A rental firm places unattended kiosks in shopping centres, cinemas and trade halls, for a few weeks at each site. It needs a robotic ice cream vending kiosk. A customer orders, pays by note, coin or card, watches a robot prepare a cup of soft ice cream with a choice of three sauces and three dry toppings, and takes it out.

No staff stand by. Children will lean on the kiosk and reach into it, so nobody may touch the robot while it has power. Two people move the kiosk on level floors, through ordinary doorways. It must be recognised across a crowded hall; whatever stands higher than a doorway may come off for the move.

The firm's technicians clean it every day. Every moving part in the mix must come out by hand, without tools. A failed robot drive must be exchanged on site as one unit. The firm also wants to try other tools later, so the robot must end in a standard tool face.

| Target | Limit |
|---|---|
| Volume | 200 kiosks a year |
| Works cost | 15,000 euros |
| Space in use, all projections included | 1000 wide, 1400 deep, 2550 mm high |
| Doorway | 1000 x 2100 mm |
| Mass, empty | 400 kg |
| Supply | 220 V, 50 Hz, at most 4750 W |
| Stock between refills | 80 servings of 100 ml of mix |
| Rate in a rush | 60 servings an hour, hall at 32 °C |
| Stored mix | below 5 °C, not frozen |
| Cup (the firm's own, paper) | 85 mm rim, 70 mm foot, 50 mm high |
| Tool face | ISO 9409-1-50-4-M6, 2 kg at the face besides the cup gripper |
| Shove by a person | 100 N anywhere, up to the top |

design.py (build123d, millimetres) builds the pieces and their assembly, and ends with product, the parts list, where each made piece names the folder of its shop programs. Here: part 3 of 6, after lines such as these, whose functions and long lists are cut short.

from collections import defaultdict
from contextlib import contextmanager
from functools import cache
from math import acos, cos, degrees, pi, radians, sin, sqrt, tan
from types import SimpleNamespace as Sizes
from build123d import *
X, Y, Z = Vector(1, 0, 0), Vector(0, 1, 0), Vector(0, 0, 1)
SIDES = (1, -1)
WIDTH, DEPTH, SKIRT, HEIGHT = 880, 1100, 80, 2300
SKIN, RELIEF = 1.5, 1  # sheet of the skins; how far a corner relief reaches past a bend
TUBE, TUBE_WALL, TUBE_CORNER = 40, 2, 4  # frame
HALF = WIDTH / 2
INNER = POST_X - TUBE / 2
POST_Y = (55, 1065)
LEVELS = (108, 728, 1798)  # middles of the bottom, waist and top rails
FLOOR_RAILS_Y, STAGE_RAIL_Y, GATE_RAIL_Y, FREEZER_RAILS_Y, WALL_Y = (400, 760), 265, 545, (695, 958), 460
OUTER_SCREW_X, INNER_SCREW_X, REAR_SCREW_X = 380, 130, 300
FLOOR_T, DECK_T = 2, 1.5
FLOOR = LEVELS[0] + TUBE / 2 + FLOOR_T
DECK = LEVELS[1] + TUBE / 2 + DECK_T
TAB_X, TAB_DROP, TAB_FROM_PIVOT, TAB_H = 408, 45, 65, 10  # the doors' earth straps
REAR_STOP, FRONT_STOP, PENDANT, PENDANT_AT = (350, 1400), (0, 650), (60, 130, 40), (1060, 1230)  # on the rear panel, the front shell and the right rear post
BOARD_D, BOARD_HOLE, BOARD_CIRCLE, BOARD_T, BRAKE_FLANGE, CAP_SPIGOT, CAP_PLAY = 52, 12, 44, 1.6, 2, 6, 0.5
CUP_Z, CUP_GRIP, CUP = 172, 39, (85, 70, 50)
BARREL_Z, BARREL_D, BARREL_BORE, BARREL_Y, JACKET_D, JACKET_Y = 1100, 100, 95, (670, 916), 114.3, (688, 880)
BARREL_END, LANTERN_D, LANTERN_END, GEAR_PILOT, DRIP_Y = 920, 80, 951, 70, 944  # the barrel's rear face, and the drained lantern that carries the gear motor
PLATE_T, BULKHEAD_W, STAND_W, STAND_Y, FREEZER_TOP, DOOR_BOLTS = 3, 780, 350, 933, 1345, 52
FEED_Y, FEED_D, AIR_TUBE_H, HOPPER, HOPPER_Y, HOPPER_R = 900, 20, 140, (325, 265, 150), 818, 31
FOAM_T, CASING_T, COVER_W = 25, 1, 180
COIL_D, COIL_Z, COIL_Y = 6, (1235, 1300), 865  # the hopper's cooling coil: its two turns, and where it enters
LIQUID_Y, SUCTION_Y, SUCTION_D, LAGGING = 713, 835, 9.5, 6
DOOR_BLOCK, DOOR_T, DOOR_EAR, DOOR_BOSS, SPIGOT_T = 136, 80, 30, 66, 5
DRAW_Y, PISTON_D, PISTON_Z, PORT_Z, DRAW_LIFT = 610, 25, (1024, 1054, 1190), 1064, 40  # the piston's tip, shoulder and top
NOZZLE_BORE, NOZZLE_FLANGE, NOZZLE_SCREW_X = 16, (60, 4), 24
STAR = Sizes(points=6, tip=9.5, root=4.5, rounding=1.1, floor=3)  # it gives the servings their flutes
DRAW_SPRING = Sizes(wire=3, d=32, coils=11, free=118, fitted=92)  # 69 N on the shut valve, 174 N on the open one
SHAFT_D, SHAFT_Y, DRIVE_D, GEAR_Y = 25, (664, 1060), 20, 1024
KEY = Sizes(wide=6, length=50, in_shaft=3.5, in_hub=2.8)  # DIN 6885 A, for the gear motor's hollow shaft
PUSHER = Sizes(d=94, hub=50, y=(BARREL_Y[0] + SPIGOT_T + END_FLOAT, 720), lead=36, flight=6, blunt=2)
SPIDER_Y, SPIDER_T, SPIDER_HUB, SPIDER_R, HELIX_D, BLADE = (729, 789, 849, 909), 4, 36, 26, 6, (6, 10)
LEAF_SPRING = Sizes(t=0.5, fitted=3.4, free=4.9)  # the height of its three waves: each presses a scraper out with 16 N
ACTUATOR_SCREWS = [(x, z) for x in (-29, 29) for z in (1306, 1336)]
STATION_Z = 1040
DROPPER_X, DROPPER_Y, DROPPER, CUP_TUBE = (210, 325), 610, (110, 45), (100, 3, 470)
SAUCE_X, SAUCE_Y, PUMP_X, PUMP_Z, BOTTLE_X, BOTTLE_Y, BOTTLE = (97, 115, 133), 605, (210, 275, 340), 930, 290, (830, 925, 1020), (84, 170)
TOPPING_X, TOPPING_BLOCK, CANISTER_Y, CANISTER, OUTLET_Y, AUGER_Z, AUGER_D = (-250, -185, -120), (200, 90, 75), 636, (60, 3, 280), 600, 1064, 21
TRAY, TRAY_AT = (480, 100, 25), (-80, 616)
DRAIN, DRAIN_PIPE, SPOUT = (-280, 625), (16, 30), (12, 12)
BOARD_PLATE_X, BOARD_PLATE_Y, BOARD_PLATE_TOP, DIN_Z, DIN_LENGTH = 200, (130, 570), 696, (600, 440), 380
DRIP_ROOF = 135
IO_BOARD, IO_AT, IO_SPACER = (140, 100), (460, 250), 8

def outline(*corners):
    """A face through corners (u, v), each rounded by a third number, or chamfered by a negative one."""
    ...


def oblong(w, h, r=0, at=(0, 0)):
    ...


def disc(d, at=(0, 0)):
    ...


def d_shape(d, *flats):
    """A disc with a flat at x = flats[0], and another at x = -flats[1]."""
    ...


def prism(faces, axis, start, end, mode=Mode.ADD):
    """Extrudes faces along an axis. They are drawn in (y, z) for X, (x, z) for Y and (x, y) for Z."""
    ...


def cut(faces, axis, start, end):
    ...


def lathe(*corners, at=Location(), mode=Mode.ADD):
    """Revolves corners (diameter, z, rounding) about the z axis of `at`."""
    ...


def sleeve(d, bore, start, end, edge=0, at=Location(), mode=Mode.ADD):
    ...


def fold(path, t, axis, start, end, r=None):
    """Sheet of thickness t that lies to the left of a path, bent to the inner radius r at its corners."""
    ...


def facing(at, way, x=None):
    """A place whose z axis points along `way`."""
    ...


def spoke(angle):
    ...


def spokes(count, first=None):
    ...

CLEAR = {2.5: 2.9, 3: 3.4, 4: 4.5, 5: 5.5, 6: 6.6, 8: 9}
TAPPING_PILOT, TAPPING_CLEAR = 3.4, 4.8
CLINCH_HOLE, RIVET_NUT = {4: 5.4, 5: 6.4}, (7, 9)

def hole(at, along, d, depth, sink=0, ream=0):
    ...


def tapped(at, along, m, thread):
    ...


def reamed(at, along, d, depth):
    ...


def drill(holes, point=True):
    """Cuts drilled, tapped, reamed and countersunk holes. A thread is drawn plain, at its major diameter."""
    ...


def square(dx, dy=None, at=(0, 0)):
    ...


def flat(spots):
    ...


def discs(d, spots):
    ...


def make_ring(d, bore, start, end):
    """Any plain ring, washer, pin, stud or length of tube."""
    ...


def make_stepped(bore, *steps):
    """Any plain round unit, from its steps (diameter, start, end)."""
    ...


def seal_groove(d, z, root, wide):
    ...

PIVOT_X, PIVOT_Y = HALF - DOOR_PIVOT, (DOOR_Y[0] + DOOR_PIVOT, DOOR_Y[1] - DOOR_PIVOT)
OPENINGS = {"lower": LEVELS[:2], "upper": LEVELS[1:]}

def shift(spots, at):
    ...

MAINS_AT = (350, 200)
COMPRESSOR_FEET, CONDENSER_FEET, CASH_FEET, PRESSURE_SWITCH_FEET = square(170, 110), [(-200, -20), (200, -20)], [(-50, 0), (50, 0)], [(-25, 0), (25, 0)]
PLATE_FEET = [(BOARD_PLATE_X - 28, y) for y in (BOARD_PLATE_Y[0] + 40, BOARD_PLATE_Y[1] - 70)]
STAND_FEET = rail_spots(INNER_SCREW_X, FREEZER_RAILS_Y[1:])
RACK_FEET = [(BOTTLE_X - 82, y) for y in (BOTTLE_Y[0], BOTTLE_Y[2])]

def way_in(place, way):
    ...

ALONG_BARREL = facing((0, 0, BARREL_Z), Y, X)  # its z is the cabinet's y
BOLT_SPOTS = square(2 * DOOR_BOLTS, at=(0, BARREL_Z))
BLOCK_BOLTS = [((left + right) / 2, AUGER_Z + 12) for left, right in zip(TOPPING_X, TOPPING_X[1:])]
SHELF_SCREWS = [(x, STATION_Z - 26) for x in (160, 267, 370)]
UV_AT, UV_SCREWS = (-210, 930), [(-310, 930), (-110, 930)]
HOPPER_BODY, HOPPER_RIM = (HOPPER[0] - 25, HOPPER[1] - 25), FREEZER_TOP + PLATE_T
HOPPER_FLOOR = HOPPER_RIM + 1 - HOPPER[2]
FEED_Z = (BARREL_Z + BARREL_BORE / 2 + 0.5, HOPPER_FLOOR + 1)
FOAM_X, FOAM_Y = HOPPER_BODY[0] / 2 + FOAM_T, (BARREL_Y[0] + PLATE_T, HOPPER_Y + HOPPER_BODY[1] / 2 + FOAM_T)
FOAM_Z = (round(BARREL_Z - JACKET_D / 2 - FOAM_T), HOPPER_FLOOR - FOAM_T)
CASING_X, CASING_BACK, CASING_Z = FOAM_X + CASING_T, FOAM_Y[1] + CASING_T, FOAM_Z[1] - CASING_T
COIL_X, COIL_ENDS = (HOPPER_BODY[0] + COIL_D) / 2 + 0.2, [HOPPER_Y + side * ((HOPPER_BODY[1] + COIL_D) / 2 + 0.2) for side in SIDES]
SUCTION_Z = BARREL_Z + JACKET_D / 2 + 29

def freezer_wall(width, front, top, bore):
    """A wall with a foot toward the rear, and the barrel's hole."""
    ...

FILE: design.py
@cache
def make_freezer_stand():
    with BuildPart() as wall:
        freezer_wall(STAND_W, STAND_Y, CASING_Z, LANTERN_D)
        cut(discs(TAPPING_CLEAR, STAND_FEET), Z, DECK, DECK + PLATE_T)
    return wall.part


def hopper_wall(out):
    return oblong(HOPPER_BODY[0] + 2 * out, HOPPER_BODY[1] + 2 * out, HOPPER_R + out, (0, HOPPER_Y))


@cache
def make_freezer_top():
    with BuildPart() as top:
        prism(oblong(2 * CASING_X, CASING_BACK - BARREL_Y[0], 3, (0, (CASING_BACK + BARREL_Y[0]) / 2)), Z, FREEZER_TOP, HOPPER_RIM)
        cut(hopper_wall(0.5), Z, FREEZER_TOP, HOPPER_RIM)
    return top.part


@cache
def make_barrel_cover():
    x, z = COVER_W / 2 + CASING_T, FOAM_Z[0] - CASING_T
    with BuildPart() as cover:
        fold([(-x, CASING_Z), (-x, z), (x, z), (x, CASING_Z)], CASING_T, Y, FOAM_Y[0], STAND_Y)
        cut(disc(COIL_D + 2, (0, LIQUID_Y)), Z, z, FOAM_Z[0])
    return cover.part


@cache
def make_hopper_casing():
    """Its floor is open over the barrel. The corners, which are welded shut, are drawn as folded"""
    inset = 2 * CASING_T + RELIEF
    with BuildPart() as casing:
        fold([(-CASING_X, FREEZER_TOP), (-CASING_X, CASING_Z), (CASING_X, CASING_Z), (CASING_X, FREEZER_TOP)], CASING_T, Y, FOAM_Y[0], CASING_BACK - inset)
        fold([(STAND_Y, CASING_Z), (CASING_BACK, CASING_Z), (CASING_BACK, FREEZER_TOP)], CASING_T, X, inset - CASING_X, CASING_X - inset)
        cut([oblong(COVER_W, STAND_Y - FOAM_Y[0], at=(0, (STAND_Y + FOAM_Y[0]) / 2)), disc(COIL_D + 2, (-COIL_X, COIL_Y))], Z, CASING_Z, FOAM_Z[1])
        cut([disc(COIL_D + 2, (COIL_ENDS[1], COIL_Z[1])), disc(SUCTION_D + 2, (SUCTION_Y, SUCTION_Z))], X, -CASING_X, -FOAM_X)
    return casing.part


# The barrel's pieces lie along z; their -y is up.
BARREL_HOLES = [hole((0, -BARREL_D / 2, FEED_Y), Y, FEED_D, 10)]
# The jacket runs flooded: liquid enters at its bottom, and the vapour leaves at its top.
JACKET_HOLES = [hole((0, JACKET_D / 2, LIQUID_Y), -Y, 6.1, 4), hole((0, -JACKET_D / 2, SUCTION_Y), Y, 9.6, 4)]
JACKET_RING_D, JACKET_RINGS = JACKET_D + 4, (JACKET_Y[0] - PLATE_T, JACKET_Y[1])


@cache
def make_barrel():
    with BuildPart() as barrel:
        sleeve(BARREL_D, BARREL_BORE, *BARREL_Y)
        drill(BARREL_HOLES)
    return barrel.part


@cache
def make_jacket():
    with BuildPart() as jacket:
        sleeve(JACKET_D, JACKET_D - 4, *JACKET_Y)
        drill(JACKET_HOLES)
    return jacket.part


@cache
def make_jacket_ring():
    with BuildPart() as ring:
        sleeve(JACKET_RING_D, BARREL_D + 0.3, 0, PLATE_T)
    return ring.part


SEAL = Sizes(d=33, grip=24.4, width=9, bore=SHAFT_D + 2)  # V-ring VS-25, which is stretched onto the shaft, and the bore of the face that its lip runs on
DRIP_ROOM, END_SHOULDER, PILOT_H = (50, BARREL_END + 10), BARREL_END + 6, 3.5
BARREL_END_HOLES = [tapped((0, LANTERN_D / 2, DRIP_Y), -Y, 8, (LANTERN_D - DRIP_ROOM[0]) / 2 + 1)]


@cache
def make_barrel_end():
    """Butt welded through and polished, so that the bore has no crevice. What passes the seal falls into the room behind it, and drains."""
    pilot, end = GEAR_PILOT - 0.05, LANTERN_END + PILOT_H
    with BuildPart() as plug:
        lathe((SEAL.bore, BARREL_END, -0.3), (BARREL_BORE, BARREL_END, 2), (BARREL_BORE, BARREL_Y[1]), (BARREL_D, BARREL_Y[1]), (BARREL_D, END_SHOULDER, -0.5),
              (LANTERN_D, END_SHOULDER, 1), (LANTERN_D, LANTERN_END, -0.5), (pilot, LANTERN_END), (pilot, end, -0.8), (DRIP_ROOM[0], end), (*DRIP_ROOM, 1), (SEAL.bore, DRIP_ROOM[1]))
        drill(BARREL_END_HOLES)
    return plug.part


@cache
def make_shaft_seal():
    """It turns with the shaft and comes out with it; the rear spider backs it, and the product presses its lip home."""
    with BuildPart() as seal:
        lathe((SEAL.grip, 0), (SEAL.d - 2, 0), (SEAL.d, 5.5), (SHAFT_D + 3, 5.5), (SEAL.d, SEAL.width - 0.8), (SEAL.d, SEAL.width), (SEAL.d - 1.5, SEAL.width), (SEAL.grip, 5.8))
    return seal.part


FEED_BORE, FEED_LEAD_IN = FEED_D - 4, Sizes(angle=15, length=3)  # ISO 3601-2


@cache
def make_feed_pipe():
    """Its mouth is wider than the air tube's O-ring, and squeezes it in along a cone with rounded edges."""
    (bottom, top), mouth = FEED_Z, FEED_BORE + 2 * FEED_LEAD_IN.length * tan(radians(FEED_LEAD_IN.angle))
    with BuildPart() as pipe:
        lathe((FEED_BORE, bottom), (FEED_D, bottom), (FEED_D, top), (mouth, top, 0.3), (FEED_BORE, top - FEED_LEAD_IN.length, 2))
    return pipe.part


@cache
def make_hopper():
    """Gastronorm pan GN 1/2, 150 deep, with a hole for the feed pipe."""
    with BuildPart() as hopper:
        prism(hopper_wall(0), Z, HOPPER_FLOOR, HOPPER_RIM)
        prism(oblong(*HOPPER[:2], 20, (0, HOPPER_Y)), Z, HOPPER_RIM, HOPPER_RIM + 1)
        cut(hopper_wall(-1), Z, HOPPER_FLOOR + 1, HOPPER_RIM + 1)
        cut(disc(FEED_D + 0.2, (0, FEED_Y)), Z, HOPPER_FLOOR, HOPPER_FLOOR + 1)
    return hopper.part


@cache
def make_freezer_foam():
    """It is poured into cover and casing, round barrel, hopper and their pipes."""
    way, wide, (low, high), (front, rear) = COIL_D + 0.6, SUCTION_D + 0.6, FOAM_Z, FOAM_Y
    left, top = -HOPPER_BODY[0] / 2 - way / 2, BARREL_Z + JACKET_D / 2 - 1
    with BuildPart() as foam:
        prism(outline((-COVER_W / 2, high), (-COVER_W / 2, low, CASING_T), (COVER_W / 2, low, CASING_T), (COVER_W / 2, high)), Y, front, STAND_Y)
        prism(outline((front, high), (rear, high, -CASING_T), (rear, FREEZER_TOP), (front, FREEZER_TOP)), X, -FOAM_X, FOAM_X)
        for side in SIDES:
            cut(oblong(2 * CASING_T, 2 * CASING_T, at=(side * FOAM_X, high)), Y, front, rear)
        for d, *ends in ((BARREL_D, front, END_SHOULDER + 1), (LANTERN_D, END_SHOULDER, STAND_Y), (JACKET_D, *JACKET_Y), *[(JACKET_RING_D, y, y + PLATE_T) for y in JACKET_RINGS]):
            sleeve(d, 0, *ends, at=ALONG_BARREL, mode=Mode.SUBTRACT)
        cut(hopper_wall(0), Z, HOPPER_FLOOR, FREEZER_TOP)
        cut(disc(FEED_D, (0, FEED_Y)), Z, BARREL_Z, HOPPER_FLOOR)
        cut(disc(way, (0, LIQUID_Y)), Z, low, BARREL_Z)
        cut(outline((wide / 2, top), (wide / 2, SUCTION_Z + wide / 2), (-FOAM_X, SUCTION_Z + wide / 2), (-FOAM_X, SUCTION_Z - wide / 2), (top - SUCTION_Z, SUCTION_Z - wide / 2), (-wide / 2, top)),
            Y, SUCTION_Y - wide / 2, SUCTION_Y + wide / 2)
        cut(oblong(way, 44, at=(left, COIL_Y + 17)), Z, high, COIL_Z[0])
        cut(oblong(way, 140, at=(left, HOPPER_Y - 18)), Z, *COIL_Z)
        for z in COIL_Z:
            cut(hopper_wall(way), Z, z - way / 2, z + way / 2)
        cut(oblong(way, way, at=(COIL_ENDS[1], COIL_Z[1])), X, -FOAM_X, 0)
        cut([*discs(9, ACTUATOR_SCREWS), *discs(15.2, BOLT_SPOTS)], Y, front, front + 5.5)
        cut(discs(15.2, BOLT_SPOTS), Y, STAND_Y - 5.5, STAND_Y)
    return foam.part


PROBE_AT = (-100, HOPPER_Y + 60)


@cache
def make_hopper_lid():
    with BuildPart() as lid:
        prism(oblong(*HOPPER[:2], 20), Z, 0, 1)
        prism(oblong(HOPPER[0] - 29, HOPPER[1] - 29, 29), Z, -6, 0)
        cut(oblong(HOPPER[0] - 31, HOPPER[1] - 31, 28), Z, -6, 0)
        prism(oblong(80, 14, 6), Z, 1, 18)
        cut(disc(12.2, (PROBE_AT[0], PROBE_AT[1] - HOPPER_Y)), Z, 0, 1)
    return lid.part


# O-ring grooves, root and width: for 20.8 x 2.5 in a bore of 25, and for 12.5 x 2 in a bore of 16
WIDE_GROOVE, NARROW_GROOVE = (20.8, 3.2), (12.6, 2.65)
AIR_BORE, AIR_SPIGOT, AIR_RING_Z = 9, 20, -8
AIR_TUBE_HOLES = [hole((FEED_D / 2, 0, 6), -X, 4, 8)]


@cache
def make_air_tube():
    """It stands in the feed pipe and ends above the mix; the side hole meters 10 ml a second."""
    d = FEED_BORE - 0.4
    with BuildPart() as tube:
        lathe((AIR_BORE, -AIR_SPIGOT), (d, -AIR_SPIGOT, -0.8), *seal_groove(d, AIR_RING_Z, *NARROW_GROOVE), (d, 0), (FEED_D, 0), (FEED_D, AIR_TUBE_H, -0.5), (AIR_BORE, AIR_TUBE_H))
        drill(AIR_TUBE_HOLES)
    return tube.part


GEAR_FLANGE, GEAR_BOX = 10, (GEAR_Y - 42, GEAR_Y + 42)
GEAR_HUB = (GEAR_BOX[0] + 3, GEAR_BOX[1] - 3)
NOSE_D, NOSE_END, KEY_Y, DRIP_GROOVE = 16, PUSHER.y[0] + 0.2, GEAR_Y, (SHAFT_D - 3, 3)
DRIVE_PIN, PIN_POCKET = (6, 40), (43, 6.2, 6.4)
DRIVE_PIN_Y = PUSHER.y[1] - PIN_POCKET[2] + DRIVE_PIN[0] / 2
BEATER_SHAFT_HOLES = [reamed((SHAFT_D / 2, 0, DRIVE_PIN_Y), -X, DRIVE_PIN[0] - 0.02, SHAFT_D + 1)]


def key_outline():
    return oblong(KEY.wide, KEY.length, KEY.wide / 2, (0, KEY_Y))


@cache
def make_beater_shaft():
    """Its rear shoulder takes the pusher's thrust; a leak that creeps along it drops off at the groove, over the drain."""
    with BuildPart() as shaft:
        lathe((0, SHAFT_Y[0]), (NOSE_D - 0.2, SHAFT_Y[0], -1), (NOSE_D - 0.2, NOSE_END), (SHAFT_D, NOSE_END, -0.5), *seal_groove(SHAFT_D, DRIP_Y, *DRIP_GROOVE),
              (SHAFT_D, GEAR_HUB[0], 1), (DRIVE_D - 0.03, GEAR_HUB[0]), (DRIVE_D - 0.03, SHAFT_Y[1], -1.5), (0, SHAFT_Y[1]))
        cut(key_outline(), X, DRIVE_D / 2 - KEY.in_shaft, DRIVE_D)
        drill(BEATER_SHAFT_HOLES)
    return shaft.part


@cache
def make_beater_key():
    with BuildPart() as key:
        prism(key_outline(), X, DRIVE_D / 2 - KEY.in_shaft, DRIVE_D / 2 - KEY.in_shaft + KEY.wide)
    return key.part


def flight(d, core, start, end, lead, thick, turn=0):
    """A right-handed flight of rectangular section, whose middle starts `turn` degrees past the x axis."""
    half = 180 * thick / lead
    sector = (disc(d) & outline((0, 0), *flat(spoke(turn + side * half) * d for side in (-1, 1)))) - disc(core - 2)
    add(Solid.extrude_linear_with_rotation(Pos(Z=start) * sector.face(), (0, 0, start), Z * (end - start), 360 * (end - start) / lead))

def run_outs():
    """Where the pusher's flight is cut back at its front and rear, so that it ends blunt."""
    half, twist = 30, 360 / PUSHER.lead
    past = twist * (PUSHER.flight / 2 - PUSHER.blunt) + half
    wedge = ((disc(PUSHER.d + 10) & outline((0, 0), *flat(spoke(side * half) * PUSHER.d for side in SIDES))) - disc(PUSHER.hub - 0.6)).face()
    return [Rot(Z=turn) * wedge.fillet_2d(7.2, wedge.vertices()) for turn in (-past, twist * (PUSHER.y[1] - PUSHER.y[0]) + past)]


@cache
def make_pusher():
    """Its flight fills the bore and presses the frozen product through the port with 0.2 bar. It slides onto the shaft's cross pin."""
    front, rear = PUSHER.y
    with BuildPart() as pusher:
        sleeve(PUSHER.hub, 0, front, rear)
        flight(PUSHER.d, PUSHER.hub, front, rear, PUSHER.lead, PUSHER.flight)
        for face, start in zip(run_outs(), (front, rear - PUSHER.blunt - 0.5)):
            cut(face, Z, start, start + PUSHER.blunt + 0.5)
        lathe((0, front), (SHAFT_D + 0.2, front), (SHAFT_D + 0.2, rear), (0, rear), mode=Mode.SUBTRACT)
        cut(oblong(*PIN_POCKET[:2], 2.6), Z, rear - PIN_POCKET[2], rear)
    return pusher.part


# The scrapers' edges lie on the bore.
BLADE_TIP = round(sqrt(BARREL_BORE ** 2 - BLADE[0] ** 2) / 2, 1)
BLADE_R = (BLADE_TIP - BLADE[1], BLADE_TIP)
SLOT_FLOOR, FORK_END = BLADE_R[0] - LEAF_SPRING.fitted - LEAF_SPRING.t, BLADE_TIP - 3


@cache
def make_beater_spider():
    """An open star: three forks for the scrapers and their springs, three arms for the helices."""
    with BuildPart() as spider:
        with BuildSketch():
            with PolarLocations(0, 6):
                Rectangle(SPIDER_R + 2, 10, align=(Align.MIN, Align.CENTER))
            Circle(SPIDER_HUB / 2)
            Circle(SPIDER_R, mode=Mode.INTERSECT)
            with PolarLocations(0, 3):
                add(outline((SPIDER_R - 2, -5), (SLOT_FLOOR - 3, -8), (FORK_END, -8, 2), (FORK_END, 8, 2), (SLOT_FLOOR - 3, 8), (SPIDER_R - 2, 5)))
            with PolarLocations(SLOT_FLOOR, 3):
                Rectangle(2 * BLADE[1], BLADE[0] + 0.5, align=(Align.MIN, Align.CENTER), mode=Mode.SUBTRACT)
            Circle(SHAFT_D / 2 + 0.1, mode=Mode.SUBTRACT)
        extrude(amount=SPIDER_T / 2, both=True)
    return spider.part


SPIDER_PITCH = SPIDER_Y[1] - SPIDER_Y[0]
HELIX_PITCH, HELIX_R, HELIX_OVER = 3 * SPIDER_PITCH, SPIDER_R + HELIX_D / 2 + 0.1, 4
HELIX_HEIGHT = SPIDER_Y[-1] - SPIDER_Y[0] + 2 * HELIX_OVER


@cache
def make_beater_helix():
    with BuildPart() as rod:
        with BuildLine() as path:
            Helix(HELIX_PITCH, HELIX_HEIGHT, HELIX_R)
        with BuildSketch(Plane(path.line @ 0, z_dir=path.line % 0)):
            Circle(HELIX_D / 2)
        sweep(is_frenet=True)
    return rod.part


BLADE_HEEL, BLADE_LUG, BLADE_ENDS = 4, 6, (SPIDER_Y[0] - SPIDER_T / 2 - 0.3, SPIDER_Y[-1] + SPIDER_T / 2 + 0.3)


@cache
def make_scraper(heel=BLADE_HEEL):
    """It rides on its spring in the spiders' forks, its lugs beside the end ones; the heel is bevelled behind the edge."""
    (first, last), lug, back = BLADE_ENDS, SLOT_FLOOR - 3, -BLADE[0] / 2
    start, end = first - BLADE_LUG, last + BLADE_LUG
    with BuildPart() as blade:
        prism(outline((BLADE_R[1], start), (BLADE_R[1], end), (lug, end, 2), (lug, last), (BLADE_R[0], last), (BLADE_R[0], first), (lug, first), (lug, start, 2)), Y, back, -back)
        if heel:
            cut(outline((BLADE_R[1] - heel, back), (BLADE_R[1], back), (BLADE_R[1], back + heel)), Z, start, end)
    return blade.part


@cache
def make_scraper_spring():
    """A wavy strip that stands on the forks' floors and bears on the scraper's back between them."""
    half, toe = SPIDER_PITCH / 2, 2
    waves = [(SLOT_FLOOR + LEAF_SPRING.fitted * (k % 2), SPIDER_Y[-1] - k * half) for k in range(2 * len(SPIDER_Y) - 1)]
    toes = [(SLOT_FLOOR + LEAF_SPRING.fitted * toe / half, y) for y in (SPIDER_Y[-1] + toe, SPIDER_Y[0] - toe)]
    with BuildPart() as spring:
        fold([toes[0], *waves, toes[1]], LEAF_SPRING.t, Y, -BLADE[0] / 2, BLADE[0] / 2, 3)
    return spring.part


DOOR_FRONT, EAR_FRONT, DOOR_BOTTOM = BARREL_Y[0] - DOOR_T, BARREL_Y[0] - DOOR_EAR, BARREL_Z - DOOR_BLOCK / 2
SPIGOT_D, DOOR_R, DOOR_SEAL = BARREL_BORE - 0.6, 12, Sizes(bore=105, cord=3.5, width=4.7, depth=2.7)
NOZZLE_SCREWS = [(side * NOZZLE_SCREW_X, DRAW_Y) for side in SIDES]
DOOR_HOLES = [*[hole((x, BARREL_Y[0], z), -Y, CLEAR[8], DOOR_EAR + 1) for x, z in BOLT_SPOTS],
              hole((0, BARREL_Y[0] + SPIGOT_T, PORT_Z), -Y, 18, BARREL_Y[0] + SPIGOT_T - DRAW_Y), hole((0, BARREL_Y[0] + SPIGOT_T, BARREL_Z), -Y, NOSE_D, 15)]
VALVE_HOLES = [hole((0, DRAW_Y, DOOR_BOTTOM), Z, PISTON_D - 0.25, 20, sink=PISTON_D + 2),
               hole((0, DRAW_Y, BARREL_Z + DOOR_BLOCK / 2), -Z, PISTON_D - 0.25, DOOR_BLOCK + 3, sink=PISTON_D + 2, ream=PISTON_D),
               *[tapped((*spot, DOOR_BOTTOM), Z, 5, 14) for spot in NOZZLE_SCREWS]]


@cache
def make_discharge_door():
    """Its ears are thin, so that it slides off short studs with the piston in it."""
    middle = (0, BARREL_Z)
    groove = disc(DOOR_SEAL.bore + 2 * DOOR_SEAL.width, middle) - disc(DOOR_SEAL.bore, middle)
    with BuildPart() as door:
        prism(oblong(DOOR_BOSS, DOOR_BLOCK, 3, middle), Y, DOOR_FRONT, EAR_FRONT)
        prism(oblong(DOOR_BLOCK, DOOR_BLOCK, DOOR_R, middle), Y, EAR_FRONT, BARREL_Y[0])
        prism(disc(SPIGOT_D, middle), Y, BARREL_Y[0], BARREL_Y[0] + SPIGOT_T)
        cut(groove.face(), Y, BARREL_Y[0] - DOOR_SEAL.depth, BARREL_Y[0])
        drill(DOOR_HOLES + VALVE_HOLES)
    return door.part


PISTON_RINGS, PISTON_HEAD, PISTON_NECK = (PISTON_Z[1] - 9, PORT_Z + 25), 11, (14, 8)
NECK_Z = PISTON_Z[2] - PISTON_HEAD - PISTON_NECK[1] / 2


@cache
def make_piston():
    """Its nose shuts the nozzle; neither seal has to cross the door's port. Its head slides out of the fork as the door comes off."""
    (tip, shoulder, top), d, nose = PISTON_Z, PISTON_D - 0.2, NOZZLE_BORE - 0.2
    with BuildPart() as piston:
        lathe((0, tip), (nose, tip, -1), *seal_groove(nose, PISTON_RINGS[0], *NARROW_GROOVE), (nose, shoulder), (d, shoulder, -0.5), *seal_groove(d, PISTON_RINGS[1], *WIDE_GROOVE),
              *seal_groove(d, NECK_Z, *PISTON_NECK), (d, top, -1), (0, top))
    return piston.part


FORK_W, FORK_T, FORK_TOP = 40, 15, PISTON_Z[2] + 12
FORK_HOLES = [tapped((0, 0, FORK_TOP), -Z, 6, 12.5)]


@cache
def make_draw_fork():
    bottom, lip = NECK_Z - PISTON_NECK[1] / 2 + 1, PISTON_Z[2] - PISTON_HEAD - 0.4
    half = [(PISTON_D / 2 + 0.5, PISTON_Z[2]), (PISTON_D / 2 + 0.5, lip), (PISTON_NECK[0] / 2 + 0.5, lip), (PISTON_NECK[0] / 2 + 0.5, bottom), (FORK_W / 2, bottom, 3), (FORK_W / 2, FORK_TOP, 3)]
    with BuildPart() as fork:
        prism(outline(*half, *[(-x, *rest) for x, *rest in reversed(half)]), Y, -FORK_T / 2, FORK_T / 2)
        drill(FORK_HOLES)
    return fork.part


NOZZLE_RING_Z, NOZZLE_UNDER, NOZZLE_TIP = DOOR_BOTTOM + 10, DOOR_BOTTOM - NOZZLE_FLANGE[1], DOOR_BOTTOM - 14
NOZZLE_HOLES = [hole((x, 0, NOZZLE_UNDER), Z, CLEAR[5], NOZZLE_FLANGE[1] + 1) for x, _ in NOZZLE_SCREWS]


def star():
    tips, roots = spokes(STAR.points, 0), spokes(STAR.points)
    return outline(*[corner for tip, root in zip(tips, roots) for corner in ((*tuple(tip * STAR.tip)[:2], STAR.rounding), tuple(root * STAR.root)[:2])])


@cache
def make_nozzle(starred=True):
    d, seat, floor = PISTON_D - 0.2, PISTON_Z[1], NOZZLE_TIP + STAR.floor
    with BuildPart() as nozzle:
        lathe((0, NOZZLE_TIP), (21, NOZZLE_TIP), (26, NOZZLE_UNDER), (NOZZLE_FLANGE[0], NOZZLE_UNDER), (NOZZLE_FLANGE[0], DOOR_BOTTOM), (d, DOOR_BOTTOM),
              *seal_groove(d, NOZZLE_RING_Z, *WIDE_GROOVE), (d, seat, -0.6), (NOZZLE_BORE + 2.2, seat), (NOZZLE_BORE, seat - 3), (NOZZLE_BORE, floor), (0, floor))
        drill(NOZZLE_HOLES)
        if starred:
            cut(star(), Z, NOZZLE_TIP, floor)
    return nozzle.part


ROD_D, SPRING_SEAT = 16, FORK_TOP + 2
ACTUATOR_Z, ACTUATOR_FOOT, ACTUATOR_BORE = SPRING_SEAT + DRAW_SPRING.fitted, BARREL_Y[0] - 4, 110
SPRING_PILOT, SPRING_PILOT_H, SEAT_D, SEAT_BORE = DRAW_SPRING.d - 2 * DRAW_SPRING.wire - 1, 4, DRAW_SPRING.d + 2, ROD_D + 0.5  # a pilot centres each end of the spring


@cache
def make_draw_actuator():
    with BuildPart() as case:
        prism(outline((-21, DRAW_Y - 21, 18), (21, DRAW_Y - 21, 18), (21, BARREL_Y[0]), (-21, BARREL_Y[0])), Z, ACTUATOR_Z, ACTUATOR_Z + 125)
        prism(oblong(74, 50, 4, (0, ACTUATOR_Z + 25)), Y, ACTUATOR_FOOT, BARREL_Y[0])
        sleeve(SPRING_PILOT, 0, ACTUATOR_Z - SPRING_PILOT_H, ACTUATOR_Z + 1, -0.5, at=Pos(Y=DRAW_Y))
        cut(disc(ROD_D + 0.1, (0, DRAW_Y)), Z, ACTUATOR_Z - SPRING_PILOT_H, ACTUATOR_Z + ACTUATOR_BORE)
        cut(discs(CLEAR[4], ACTUATOR_SCREWS), Y, ACTUATOR_FOOT, BARREL_Y[0])
    return case.part


@cache
def make_draw_rod():
    return make_stepped(0, (6, SPRING_SEAT - 12, SPRING_SEAT), (ROD_D, SPRING_SEAT, ACTUATOR_Z + ACTUATOR_BORE - DRAW_LIFT))


@cache
def make_draw_spring():
    """It shuts the valve whenever the actuator loses its power."""
    return make_ring(DRAW_SPRING.d, DRAW_SPRING.d - 2 * DRAW_SPRING.wire, 0, DRAW_SPRING.fitted)


@cache
def make_spring_seat():
    """The fork clamps it against the push rod's shoulder."""
    floor = SPRING_SEAT - FORK_TOP
    top = floor + SPRING_PILOT_H
    with BuildPart() as seat:
        lathe((CLEAR[6], 0), (SEAT_D, 0), (SEAT_D, floor, -0.3), (SPRING_PILOT, floor), (SPRING_PILOT, top, -0.5), (SEAT_BORE, top), (SEAT_BORE, floor), (CLEAR[6], floor))
    return seat.part


@cache
def make_beater_motor():
    """Its output flange has a register of 70 H8."""
    middle, flange = (0, BARREL_Z), (LANTERN_END, LANTERN_END + GEAR_FLANGE)
    with BuildPart() as unit:
        prism(oblong(130, 130, 12, middle), Y, *flange)
        prism(disc(90, middle), Y, flange[1], GEAR_BOX[0])
        prism(oblong(144, 120, 14, (12, BARREL_Z)), Y, *GEAR_BOX)
        lathe((0, BARREL_Z - 60), (70, BARREL_Z - 60), (70, BARREL_Z - 78), (136, BARREL_Z - 78, 4), (136, DECK + 25, 20), (0, DECK + 25), at=Pos(50, GEAR_Y))
        prism(oblong(40, 80, 5, (135, GEAR_Y)), Z, 880, 960)
        cut(disc(GEAR_PILOT, middle), Y, LANTERN_END, LANTERN_END + PILOT_H + 1)
        cut(disc(30, middle), Y, LANTERN_END, GEAR_HUB[0])
        cut(disc(40.1, middle), Y, GEAR_HUB[0] - 0.1, GEAR_HUB[1] + 0.1)
        cut(discs(CLEAR[8], BOLT_SPOTS), Y, *flange)
    return unit.part


@cache
def make_beater_hub():
    with BuildPart() as hub:
        lathe((DRIVE_D + 0.02, GEAR_HUB[0], -0.5), (40, GEAR_HUB[0]), (40, GEAR_HUB[1]), (DRIVE_D + 0.02, GEAR_HUB[1]))
        cut(oblong(DRIVE_D / 2 + KEY.in_hub, KEY.wide + 0.05, at=((DRIVE_D / 2 + KEY.in_hub) / 2, 0)), Z, *GEAR_HUB)
    return hub.part


# Dispensers

DROPPER_SCREWS = [(-44, -44), (44, 44)]
SHELF_X, SHELF_T, SAUCE_SPOTS = (80, 385), 3, [(x, SAUCE_Y) for x in SAUCE_X]


@cache
def make_cup_shelf():
    with BuildPart() as shelf:
        fold([(BARREL_Y[0], STATION_Z - 44), (BARREL_Y[0], STATION_Z), (DROPPER_Y - 58, STATION_Z)], SHELF_T, X, *SHELF_X)
        cut([*discs(CUP[0] + 5, [(x, DROPPER_Y) for x in DROPPER_X]), *discs(CLEAR[4], [spot for x in DROPPER_X for spot in shift(DROPPER_SCREWS, (x, DROPPER_Y))]),
             *discs(8.4, SAUCE_SPOTS)], Z, STATION_Z - SHELF_T, STATION_Z)
        cut(discs(CLEAR[5], SHELF_SCREWS), Y, BARREL_Y[0] - SHELF_T, BARREL_Y[0])
    return shelf.part


DROPPER_HOLES = [tapped((*spot, 0), Z, 4, 9) for spot in DROPPER_SCREWS]
SOCKET, CUP_LEDGE = 15, 26  # how deep a cup tube or canister stands in its seat; where the lowest cup hangs


@cache
def make_cup_dropper():
    with BuildPart() as dropper:
        prism(oblong(DROPPER[0], DROPPER[0], 8), Z, 0, DROPPER[1])
        lathe((0, 0), (CUP[0] + 3, 0), (CUP[0] + 3, 10), (102.2, 10), (102.2, 22.2), (CUP[0] - 3, 22.2), (CUP[0] - 3, CUP_LEDGE), (CUP[0] + 3, CUP_LEDGE),
              (CUP[0] + 3, DROPPER[1] - SOCKET), (CUP_TUBE[0] + 1, DROPPER[1] - SOCKET),
              (CUP_TUBE[0] + 1, DROPPER[1]), (0, DROPPER[1]), mode=Mode.SUBTRACT)
        drill(DROPPER_HOLES)
    return dropper.part


@cache
def make_cup_tube():
    with BuildPart() as tube:
        sleeve(CUP_TUBE[0], CUP_TUBE[0] - 2 * CUP_TUBE[1], 0, CUP_TUBE[2])
    return tube.part


@cache
def make_cup_stack():
    """Fifty nested cups, hanging by the lowest rim at z = 0."""
    rim, foot, high = CUP
    with BuildPart() as stack:
        lathe((0, 3 - high), (foot, 3 - high), (rim - 6, 0), (rim, 0, 1), (rim, 400, 1), (rim - 7, 400), (foot - 1, 404 - high), (0, 404 - high))
    return stack.part


BLOCK_X, BLOCK_FRONT, BLOCK_TOP = TOPPING_X[1], BARREL_Y[0] - TOPPING_BLOCK[1], STATION_Z + TOPPING_BLOCK[2]
BLOCK_R, THROAT, FUNNEL_D, FUNNEL_TOP = 6, 20, CANISTER[0] - 2 * CANISTER[1], BLOCK_TOP - SOCKET  # a whole turn of the auger lies between throat and outlet
FUNNEL_FOOT = FUNNEL_TOP - (FUNNEL_D - THROAT) / 2
BLOCK_HOLES = [*[hole((x, BARREL_Y[0], AUGER_Z), -Y, AUGER_D + 1, TOPPING_BLOCK[1] - 12) for x in TOPPING_X], *[hole((x, OUTLET_Y, STATION_Z), Z, 16, 19) for x in TOPPING_X],
               *[hole((x, BARREL_Y[0], z), -Y, 10, TOPPING_BLOCK[1] + 1) for x, z in BLOCK_BOLTS]]


@cache
def make_topping_block():
    """Funnels at 45 degrees leave no ledge. It comes off on two hand nuts, with its canisters, and frees the augers for washing."""
    with BuildPart() as block:
        prism(oblong(*TOPPING_BLOCK[:2], BLOCK_R, (BLOCK_X, BARREL_Y[0] - TOPPING_BLOCK[1] / 2)), Z, STATION_Z, BLOCK_TOP)
        for x in TOPPING_X:
            lathe((0, AUGER_Z), (THROAT, AUGER_Z), (THROAT, FUNNEL_FOOT), (FUNNEL_D, FUNNEL_TOP), (CANISTER[0] + 0.8, FUNNEL_TOP), (CANISTER[0] + 0.8, BLOCK_TOP), (0, BLOCK_TOP),
                  at=Pos(x, CANISTER_Y), mode=Mode.SUBTRACT)
        drill(BLOCK_HOLES)
    return block.part


@cache
def make_canister():
    with BuildPart() as tube:
        sleeve(CANISTER[0], CANISTER[0] - 2 * CANISTER[1], 0, CANISTER[2])
    return tube.part


@cache
def make_canister_lid():
    bore = CANISTER[0] - 2 * CANISTER[1] - 1
    with BuildPart() as lid:
        lathe((0, -6), (bore, -6, -0.8), (bore, 0), (CANISTER[0] + 2, 0), (CANISTER[0] + 2, 3, 1.5), (0, 3))
    return lid.part


AUGER_LENGTH, AUGER_HUB, AUGER_PITCH, AUGER_SHAFT, AUGER_FLAT = 74, 18, 18, 8, 2.5
AUGER_CORE, AUGER_FLIGHT, AUGER_RELIEF, AUGER_SOCKET = 11, 3, 5, (2 * AUGER_FLAT + 0.4, 10, 2.6)
AUGER_ENDS = (AUGER_HUB + AUGER_RELIEF, AUGER_LENGTH)
RUN_OUT_X, RUN_OUT_W = AUGER_CORE / 2 - 0.3, 8  # both ends of the flight run out toward +x, where a flat takes off their thin tips


@cache
def make_auger():
    """Along z from the bulkhead's face. It slips onto the two flats of its motor's shaft, and the block keeps it there."""
    with BuildPart() as auger:
        lathe((0, 2), (AUGER_D, 2), (AUGER_D, AUGER_HUB), (AUGER_CORE, AUGER_HUB), (AUGER_CORE, AUGER_LENGTH), (0, AUGER_LENGTH))
        flight(AUGER_D, AUGER_CORE, *AUGER_ENDS, AUGER_PITCH, AUGER_FLIGHT, 180 * AUGER_FLIGHT / AUGER_PITCH)
        cut([oblong(AUGER_D, RUN_OUT_W, at=(0, z)) for z in AUGER_ENDS], X, RUN_OUT_X, AUGER_D)
        cut(oblong(*AUGER_SOCKET), Z, 0, AUGER_HUB - 3)
    return auger.part


AUGER_MOTOR_HOLES = [tapped((0, side * 16, 0), -Z, 3, 7) for side in SIDES]


@cache
def make_auger_motor():
    with BuildPart() as motor:
        lathe((0, -62), (34, -62, 2), (34, -26), (39, -26), (39, 0), (12, 0), (12, 3), (AUGER_SHAFT + 0.1, 3), (AUGER_SHAFT + 0.1, -10), (0, -10))
        drill(AUGER_MOTOR_HOLES)
    return motor.part


@cache
def make_auger_shaft():
    flats = d_shape(AUGER_SHAFT, AUGER_FLAT, AUGER_FLAT)
    with BuildPart() as shaft:
        sleeve(AUGER_SHAFT, 0, -9.9, PLATE_T + 1)
        prism(flats, Z, PLATE_T + 1, PLATE_T + AUGER_HUB - 3)
    return shaft.part


PUMP_HOLES = [tapped((side * 24, 0, 0), Z, 4, 8) for side in SIDES]


@cache
def make_sauce_pump():
    with BuildPart() as pump:
        prism(oblong(58, 42, 8), Z, 0, 60)
        sleeve(50, 36.2, 60, 82, 2)
        cut(disc(6.1), Z, 45, 60)
        prism(discs(6, [(-10, 74), (10, 74)]), Y, 20, 34)
        drill(PUMP_HOLES)
    return pump.part


@cache
def make_pump_rotor():
    with BuildPart() as rotor:
        sleeve(6, 0, 45.1, 81)
        sleeve(28, 0, 61, 64)
        prism(discs(11, flat(way * 10 for way in spokes(3))), Z, 61, 79)
    return rotor.part


RACK_HIGH = 90


@cache
def make_bottle_rack():
    with BuildPart() as rack:
        fold([(-96, 0), (-66, 0), (-66, RACK_HIGH), (56, RACK_HIGH)], SKIN, Y, BOTTLE_Y[0] - 55, BOTTLE_Y[2] + 55)
        cut([*discs(BOTTLE[0] + 1, [(0, y) for y in BOTTLE_Y]), *discs(CLEAR[4], shift(RACK_FEET, (-BOTTLE_X, 0)))], Z, 0, RACK_HIGH + SKIN)
    return rack.part


@cache
def make_bottle():
    d, high = BOTTLE
    with BuildPart() as bottle:
        lathe((0, 0), (d, 0, 6), (d, high - 20, 15), (40, high), (40, high + 16), (8, high + 16), (8, high + 14), (37, high + 14), (37, high - 1), (d - 2, high - 21, 14), (d - 2, 1, 5), (0, 1))
    return bottle.part


@cache
def make_drip_tray():
    long, half, high = TRAY[0], TRAY[1] / 2, TRAY[2]
    with BuildPart() as tray:
        fold([(-half, high), (-half, 0), (half, 0), (half, high)], SKIN, X, -long / 2, long / 2)
        cut(disc(SPOUT[0] + 0.2, (DRAIN[0] - TRAY_AT[0], DRAIN[1] - TRAY_AT[1])), Z, 0, SKIN)
    return tray.part


@cache
def make_tray_end():
    with BuildPart() as end:
        prism(oblong(*TRAY[1:], SKIN, (0, TRAY[2] / 2)), X, -SKIN / 2, SKIN / 2)
    return end.part


@cache
def make_drain_pipe(d, length):
    with BuildPart() as pipe:
        sleeve(d, d - 2, -length, 0)
    return pipe.part


UV_HOLES = [tapped((x - UV_AT[0], 0, 0), -Y, 4, 8) for x, z in UV_SCREWS]


@cache
def make_uv_lamp():
    with BuildPart() as lamp:
        prism(outline((0, -18), (0, 18), (-24, 18, 8), (-24, -6), (-12, -6), (-12, -18)), X, -120, 120)
        drill(UV_HOLES)
    return lamp.part


# Cooling

COMPRESSOR_HOLES = [tapped((*spot, 0), Z, 6, 14) for spot in COMPRESSOR_FEET]


@cache
def make_compressor():
    with BuildPart() as compressor:
        prism(discs(32, COMPRESSOR_FEET), Z, 0, 22)
        prism(oblong(205, 145, 17), Z, 22, 26)
        lathe((0, 26), (210, 26, 40), (210, 300, 75), (0, 300))
        prism(oblong(70, 40, 4, (0, -115)), Z, 110, 190)
        prism(discs(10, [(-30, 200), (30, 200)]), X, 90, 130)
        drill(COMPRESSOR_HOLES)
    return compressor.part


CONDENSER, FAN_D = (520, 80, 400), 300
CONDENSER_HOLES = [tapped((*spot, 0), Z, 6, 12) for spot in CONDENSER_FEET]
FAN_HOLES = [tapped((x, -CONDENSER[1] / 2, z), Y, 5, 10) for x, z in square(330, at=(0, CONDENSER[2] / 2))]


@cache
def make_condenser():
    wide, deep, high = CONDENSER
    with BuildPart() as coil:
        prism(oblong(wide, high, at=(0, high / 2)), Y, -deep / 2, deep / 2)
        cut([oblong(8, FAN_D, at=(11 * k, high / 2)) for k in range(-13, 14)], Y, -deep / 2, deep / 2)
        prism(discs(10, [(-20, 60), (-20, high - 60)]), X, wide / 2, wide / 2 + 25)
        drill(CONDENSER_HOLES + FAN_HOLES)
    return coil.part


@cache
def make_fan_frame():
    """The rings of its guard leave gaps of 8."""
    with BuildPart() as frame:
        prism(oblong(360, 360, 10), Z, 0, 3)
        sleeve(FAN_D + 6, 0, 3, 70)
        cut([disc(FAN_D), *discs(CLEAR[5], square(330))], Z, 0, 70)
        prism([oblong(FAN_D + 4, 10), oblong(10, FAN_D + 4), disc(90)], Z, 64, 70)
        prism([(disc(d) - disc(d - 5)).face() for d in range(111, FAN_D, 21)], Z, 67, 70)
        sleeve(12, 0, 20, 64)
    return frame.part


@cache
def make_fan_wheel():
    with BuildPart() as wheel:
        for way in spokes(5):
            extrude(facing(Z * 38, way, Z.cross(way) + Z * 0.5) * oblong(80, 2), FAN_D / 2 - 10, dir=way)
        sleeve(90, 0, 12, 63.8)
        cut(disc(12.1), Z, 19.8, 64)
    return wheel.part


DRIER_HOLES = [tapped((0, 0, 0), Z, 6, 10)]


@cache
def make_drier():
    with BuildPart() as drier:
        lathe((0, 0), (70, 0, 10), (70, 200, 25), (24, 200), (24, 240), (0, 240))
        prism(disc(8, (0, 225)), X, -30, 30)
        prism(disc(8, (0, 225)), Y, -30, 0)
        drill(DRIER_HOLES)
    return drier.part


ACCUMULATOR, STUB_H, REGULATOR_H = (90, 200), 25, 130
STUBS = dict(zip(("barrel", "hopper", "outlet"), (way * 22 for way in spokes(3, 0))))


@cache
def make_accumulator():
    with BuildPart() as vessel:
        sleeve(ACCUMULATOR[0], 0, 0, ACCUMULATOR[1], 12)
        prism(discs(SUCTION_D, flat(STUBS.values())), Z, ACCUMULATOR[1], ACCUMULATOR[1] + STUB_H)
        drill(DRIER_HOLES)
    return vessel.part


@cache
def make_hopper_regulator():
    """Its lower end is soldered over a stub that ends at z = 0."""
    with BuildPart() as valve:
        lathe((SUCTION_D + 0.1, -10), (12, -10), (12, 25), (30, 25, 3), (30, REGULATOR_H - 25, 3), (12, REGULATOR_H - 25), (12, REGULATOR_H), (0, REGULATOR_H), (0, 0), (SUCTION_D + 0.1, 0))
    return valve.part


PRESSURE_SWITCH = (84, 44, 60)
PRESSURE_SWITCH_HOLES = [tapped((*spot, 0), Z, 4, 8) for spot in PRESSURE_SWITCH_FEET]


@cache
def make_pressure_switch():
    with BuildPart() as switch:
        prism(oblong(*PRESSURE_SWITCH[:2], 3), Z, 0, PRESSURE_SWITCH[2])
        drill(PRESSURE_SWITCH_HOLES)
    return switch.part


@cache
def make_waste_tank():
    with BuildPart() as tank:
        prism(oblong(150, 190, 20), Z, 0, 230)
        sleeve(44, 0, 230, 255)
        cut(oblong(146, 186, 18), Z, 2, 228)
        cut(disc(38), Z, 228, 255)
    return tank.part


# Electrics. Units on the plate are drawn with their backs at z = 0, x along the cabinet's y.

PLATE_Y = sum(BOARD_PLATE_Y) / 2
DIN_SCREWS = [(PLATE_Y + side * (DIN_LENGTH / 2 - 10), z) for side in SIDES for z in DIN_Z]
CONTROLLER_AT, COMPUTER_AT, CASE_SCREWS = (255, 250), (350, 520), [(-60, 0), (60, 0)]
IO_SPOTS = square(IO_BOARD[0] - 10, IO_BOARD[1] - 10)
IO_PLUGS = {**{name: (11 * k - 55, 41) for k, name in enumerate(("latch", "UV lamp", "auger 1", "auger 2", "auger 3", "pump 1", "pump 2", "pump 3", "dropper 1", "dropper 2", "draw"))},
            "24 V": (-52, -40), "12 V": (-37, -40), **{name: (11 * k - 22, -41) for k, name in enumerate(("hatch", "stage", "sign", "band"))},
            "cup": (24, -41), "gate": (44, -41), "computer": (61, 12), "freezer": (61, -12), "contactor": (-61, 4), "gate shut": (18, -16), "gate open": (32, -16)}
EARTH_AT, PLATE_WAY = (545, 520), (200, 525)
WAIST = LEVELS[1] - TUBE / 2
STAY_SCREWS, FRAME_EARTH = [(y, BOARD_PLATE_TOP - 15) for y in (STAGE_RAIL_Y, GATE_RAIL_Y)], facing((345, GATE_RAIL_Y, WAIST), -Z, -X)


@cache
def make_earth_lug():
    with BuildPart() as lug:
        prism([disc(8), oblong(12, 4, at=(-6, 0))], Z, 0, 0.8)
        prism(disc(5, (0, 2.5)), X, -14, -7)
        cut(disc(4.3), Z, 0, 0.8)
    return lug.part


@cache
def make_electrical_plate():
    """Its top is folded over the units as a drip roof."""
    (front, rear), inset, eaves = BOARD_PLATE_Y, 2 * FLOOR_T + RELIEF, BOARD_PLATE_TOP - FLOOR_T
    with BuildPart() as plate:
        fold([(BOARD_PLATE_X - 50, FLOOR), (BOARD_PLATE_X, FLOOR), (BOARD_PLATE_X, eaves), (BOARD_PLATE_X + DRIP_ROOF, eaves)], FLOOR_T, Y, front + inset, rear - inset)
        fold([(BOARD_PLATE_X - 30, front), (BOARD_PLATE_X, front), (BOARD_PLATE_X, rear), (BOARD_PLATE_X - 30, rear)], FLOOR_T, Z, FLOOR + inset, BOARD_PLATE_TOP - inset)
        cut(discs(CLEAR[6], PLATE_FEET), Z, FLOOR, FLOOR + FLOOR_T)
        cut([*discs(CLEAR[4], shift(CASE_SCREWS, CONTROLLER_AT) + shift(CASE_SCREWS, COMPUTER_AT) + STAY_SCREWS), *discs(CLINCH_HOLE[4], DIN_SCREWS),
             *discs(4.2, shift(IO_SPOTS, IO_AT)), disc(4, EARTH_AT), disc(34, PLATE_WAY)], X, BOARD_PLATE_X - FLOOR_T, BOARD_PLATE_X)
    return plate.part


@cache
def make_plate_stay():
    """It ties the plate's top to a rail; its slots take up the frame's tolerance."""
    back, z = BOARD_PLATE_X - FLOOR_T, STAY_SCREWS[0][1]
    with BuildPart() as stay:
        fold([(back, z - 12), (back, WAIST), (INNER_SCREW_X - 14, WAIST)], FLOOR_T, Y, -12, 12)
        cut(oblong(TAPPING_CLEAR + 5, TAPPING_CLEAR, TAPPING_CLEAR / 2, (INNER_SCREW_X, 0)), Z, WAIST - FLOOR_T, WAIST)
        cut(oblong(CLEAR[4], CLEAR[4] + 5, CLEAR[4] / 2, (0, z)), X, back - FLOOR_T, back)
    return stay.part


@cache
def make_din_rail():
    """Top-hat rail 35 x 7.5, EN 60715."""
    half = [(13.5, 0), (13.5, 6.5), (17.5, 6.5), (17.5, 7.5), (12.5, 7.5), (12.5, 1)]
    with BuildPart() as rail:
        prism(outline(*half, *[(-y, z) for y, z in reversed(half)]), X, -DIN_LENGTH / 2, DIN_LENGTH / 2)
        cut(discs(CLEAR[4], [(side * (DIN_LENGTH / 2 - 10), 0) for side in SIDES]), Z, 0, 1)
    return rail.part


DIN_SIZES = {"Main breaker": (36, 82, 72), "Freezer breaker": (18, 82, 72), "Fan breaker": (18, 82, 72), "Drive breaker": (18, 82, 72), "Control breaker": (18, 82, 72),
             "Contactor": (45, 82, 80), "Safety relay": (45, 96, 110), "Beater contactor": (36, 82, 72), "Freezer controller": (72, 90, 62),
             "Terminals": (50, 60, 48), "Arm supply": (86, 125, 130), "Brake chopper": (40, 125, 115), "Actuator supply": (63, 125, 115), "Screen supply": (63, 125, 115)}


@cache
def make_din_unit(wide, high, deep):
    """A unit that hooks over the rail's upper edge; a sprung catch snaps under the lower one."""
    foot = [(-high / 2, 3), (-20.5, 3), (-20.5, 22), (-19, 22), (-19, 3), (-17.5, 3), (-17, 6.5), (-17.5, 6.5), (-17.5, 22), (-16, 22), (-16, 7.5), (17.5, 7.5), (17.5, 6.5),
            (17, 6.5), (17.5, 3), (high / 2, 3)]
    front = [(high / 2, 0.7 * deep), (22, 0.7 * deep), (22, deep)] if deep < 100 else [(high / 2, deep, 3)]
    with BuildPart() as unit:
        prism(outline(*foot, *front, *[(-y, *rest) for y, *rest in reversed(front)]), X, -wide / 2, wide / 2)
    return unit.part


STOP_BODY = 45


@cache
def make_stop_button():
    """For a 22 mm hole in a panel that lies under z = 0."""
    with BuildPart() as button:
        lathe((0, -STOP_BODY), (20, -STOP_BODY), (20, -12), (22, -12), (22, 0), (30, 0), (30, 14), (40, 14), (40, 28, 7), (0, 28))
    return button.part


@cache
def make_pendant():
    """Stop button, mode key and enabling switch, on a magnetic back."""
    wide, high, deep = PENDANT
    with BuildPart() as pendant:
        prism(oblong(wide, high, 8), Z, 0, deep)
        for d, y, proud in ((32, 40, 20), (22, 0, 8), (22, -40, 5)):
            lathe((0, deep), (d, deep), (d, deep + proud, 2), (0, deep + proud), at=Pos(Y=y))
    return pendant.part


CASE_HOLES = [tapped((*spot, 0), Z, 4, 8) for spot in CASE_SCREWS]


@cache
def make_finned_case(wide, high, deep):
    with BuildPart() as case:
        prism(oblong(wide, high, 4), Z, 0, deep)
        cut([oblong(6, high, at=(12 * k, 0)) for k in range(-5, 6)], Z, deep - 8, deep)
        drill(CASE_HOLES)
    return case.part


@cache
def make_io_board():
    with BuildPart() as board:
        prism(oblong(*IO_BOARD, 3), Z, 0, BOARD_T)
        cut(discs(3.2, IO_SPOTS), Z, 0, BOARD_T)
    return board.part


# Where each copy sits, what it moves with, and how it goes in

PLACES, BODIES = defaultdict(list), defaultdict(list, cabinet=[])
JOINS, JOINTS, DRIVES, COUPLES, STOPS, SPRINGS, CABLES, OPEN_ORDERS = [], [], [], [], [], [], [], [[]]
WORLD = Location()


def plain(vector):
    return [round(v, 4) + 0.0 for v in vector]


def place(piece, at=WORLD, body="cabinet", **joins):
    """Adds a copy; each further word is a kind of join, and names the copies that it is joined to."""
    PLACES[piece].append(at)
    copy = f"{piece}-{len(PLACES[piece])}"
    BODIES[body].append(copy)
    JOINS.extend([copy, other, kind] for kind, others in joins.items() for other in ([others] if isinstance(others, str) else others))
    return copy


def put(copies, way=None, travel=0, **words):
    """A step of the order. `way` is where the copies come from, or a list of moves from their place outward."""
    how = {"path": [plain(move) for move in way]} if isinstance(way, list) else {"from": plain(way), "travel": travel} if way else {}
    OPEN_ORDERS[-1].append({"put": list(copies), **how, **words})
    return copies


def fit(piece, at=WORLD, way=None, travel=0, body="cabinet", **joins):
    return put([place(piece, at, body, **joins)], way, travel)[0]


def fit_all(piece, places, way=None, travel=0, body="cabinet", **joins):
    return put([place(piece, at, body, **joins) for at in places], way, travel)


def screws(piece, spots, way, frame=WORLD, body="cabinet", travel=45, beyond=()):
    """Screws, nuts or pins at spots of a frame, which come in from `way`, and before that along the moves `beyond`."""
    out = way_in(frame, way)
    return fit_all(piece, [frame * facing(spot, way) for spot in spots], [out * travel, *beyond] if beyond else out, travel, body)


def radial_screws(piece, radius, z, ways, frame, body):
    for way in ways:
        screws(piece, [way * radius + Z * z], way, frame, body, 15)


@contextmanager
def aside(name, *path):
    """What is put inside is built as a group, which then goes in along a path, given from its place outward."""
    OPEN_ORDERS.append([])
    yield
    steps = OPEN_ORDERS.pop()
    OPEN_ORDERS[-1] += [{"group": name, "steps": steps}, {"put": ["@" + name], "path": [plain(move) for move in path]}]


def joint(name, on, moves, at, axis, travel=None, kind="hinge", **words):
    JOINTS.append({"name": name, "type": kind, "on": on, "moves": moves, "at": plain(at), "axis": plain(axis), **({"range": list(travel)} if travel else {}), **words})


def drive(name, by, rated, peak, speed, brake=False):
    DRIVES.append({"joint": name, "by": by, "rated": rated, "peak": peak, "speed": speed, "brake": brake})


def stop(name, at, *between):
    STOPS.append({"joint": name, "at": at, "between": list(between)})


def at_z(spots, z):
    return [(x, y, z) for x, y in spots]


def at_y(spots, y):
    return [(x, y, z) for x, z in spots]


def at_x(spots, x):
    return [(x, y, z) for y, z in spots]


def post_tab(side, end, level):
    """Where a door's earth strap starts: on the post beside its hinge."""
    toward = Y * (1 - 2 * end)
    return facing(Vector(side * TAB_X, POST_Y[end], OPENINGS[level][1] - TUBE / 2 - TAB_DROP) + toward * (TUBE / 2), toward, X)

def door_tab(side, end, level):
    return facing((side * (HALF - SKIN), PIVOT_Y[end] + (1 - 2 * end) * TAB_FROM_PIVOT, post_tab(side, end, level).position.Z), -X * side, Y)


REAR_TABS = facing((MAINS_AT[0] - 20, DEPTH - SKIN, MAINS_AT[1] + 100), -Y, X), facing((INNER, POST_Y[1], MAINS_AT[1] + 100), -X, Y)


def earth_point(frame):
    """Toothed washer, lug and nut on a stud that carries nothing else."""
    out = frame.z_axis.direction
    fit("Lock washer M4", frame, out, 20)
    fit("Earth lug", frame * Pos(Z=0.5), out, 20)
    screws("Nut M4", [Z * 1.3], Z, frame)
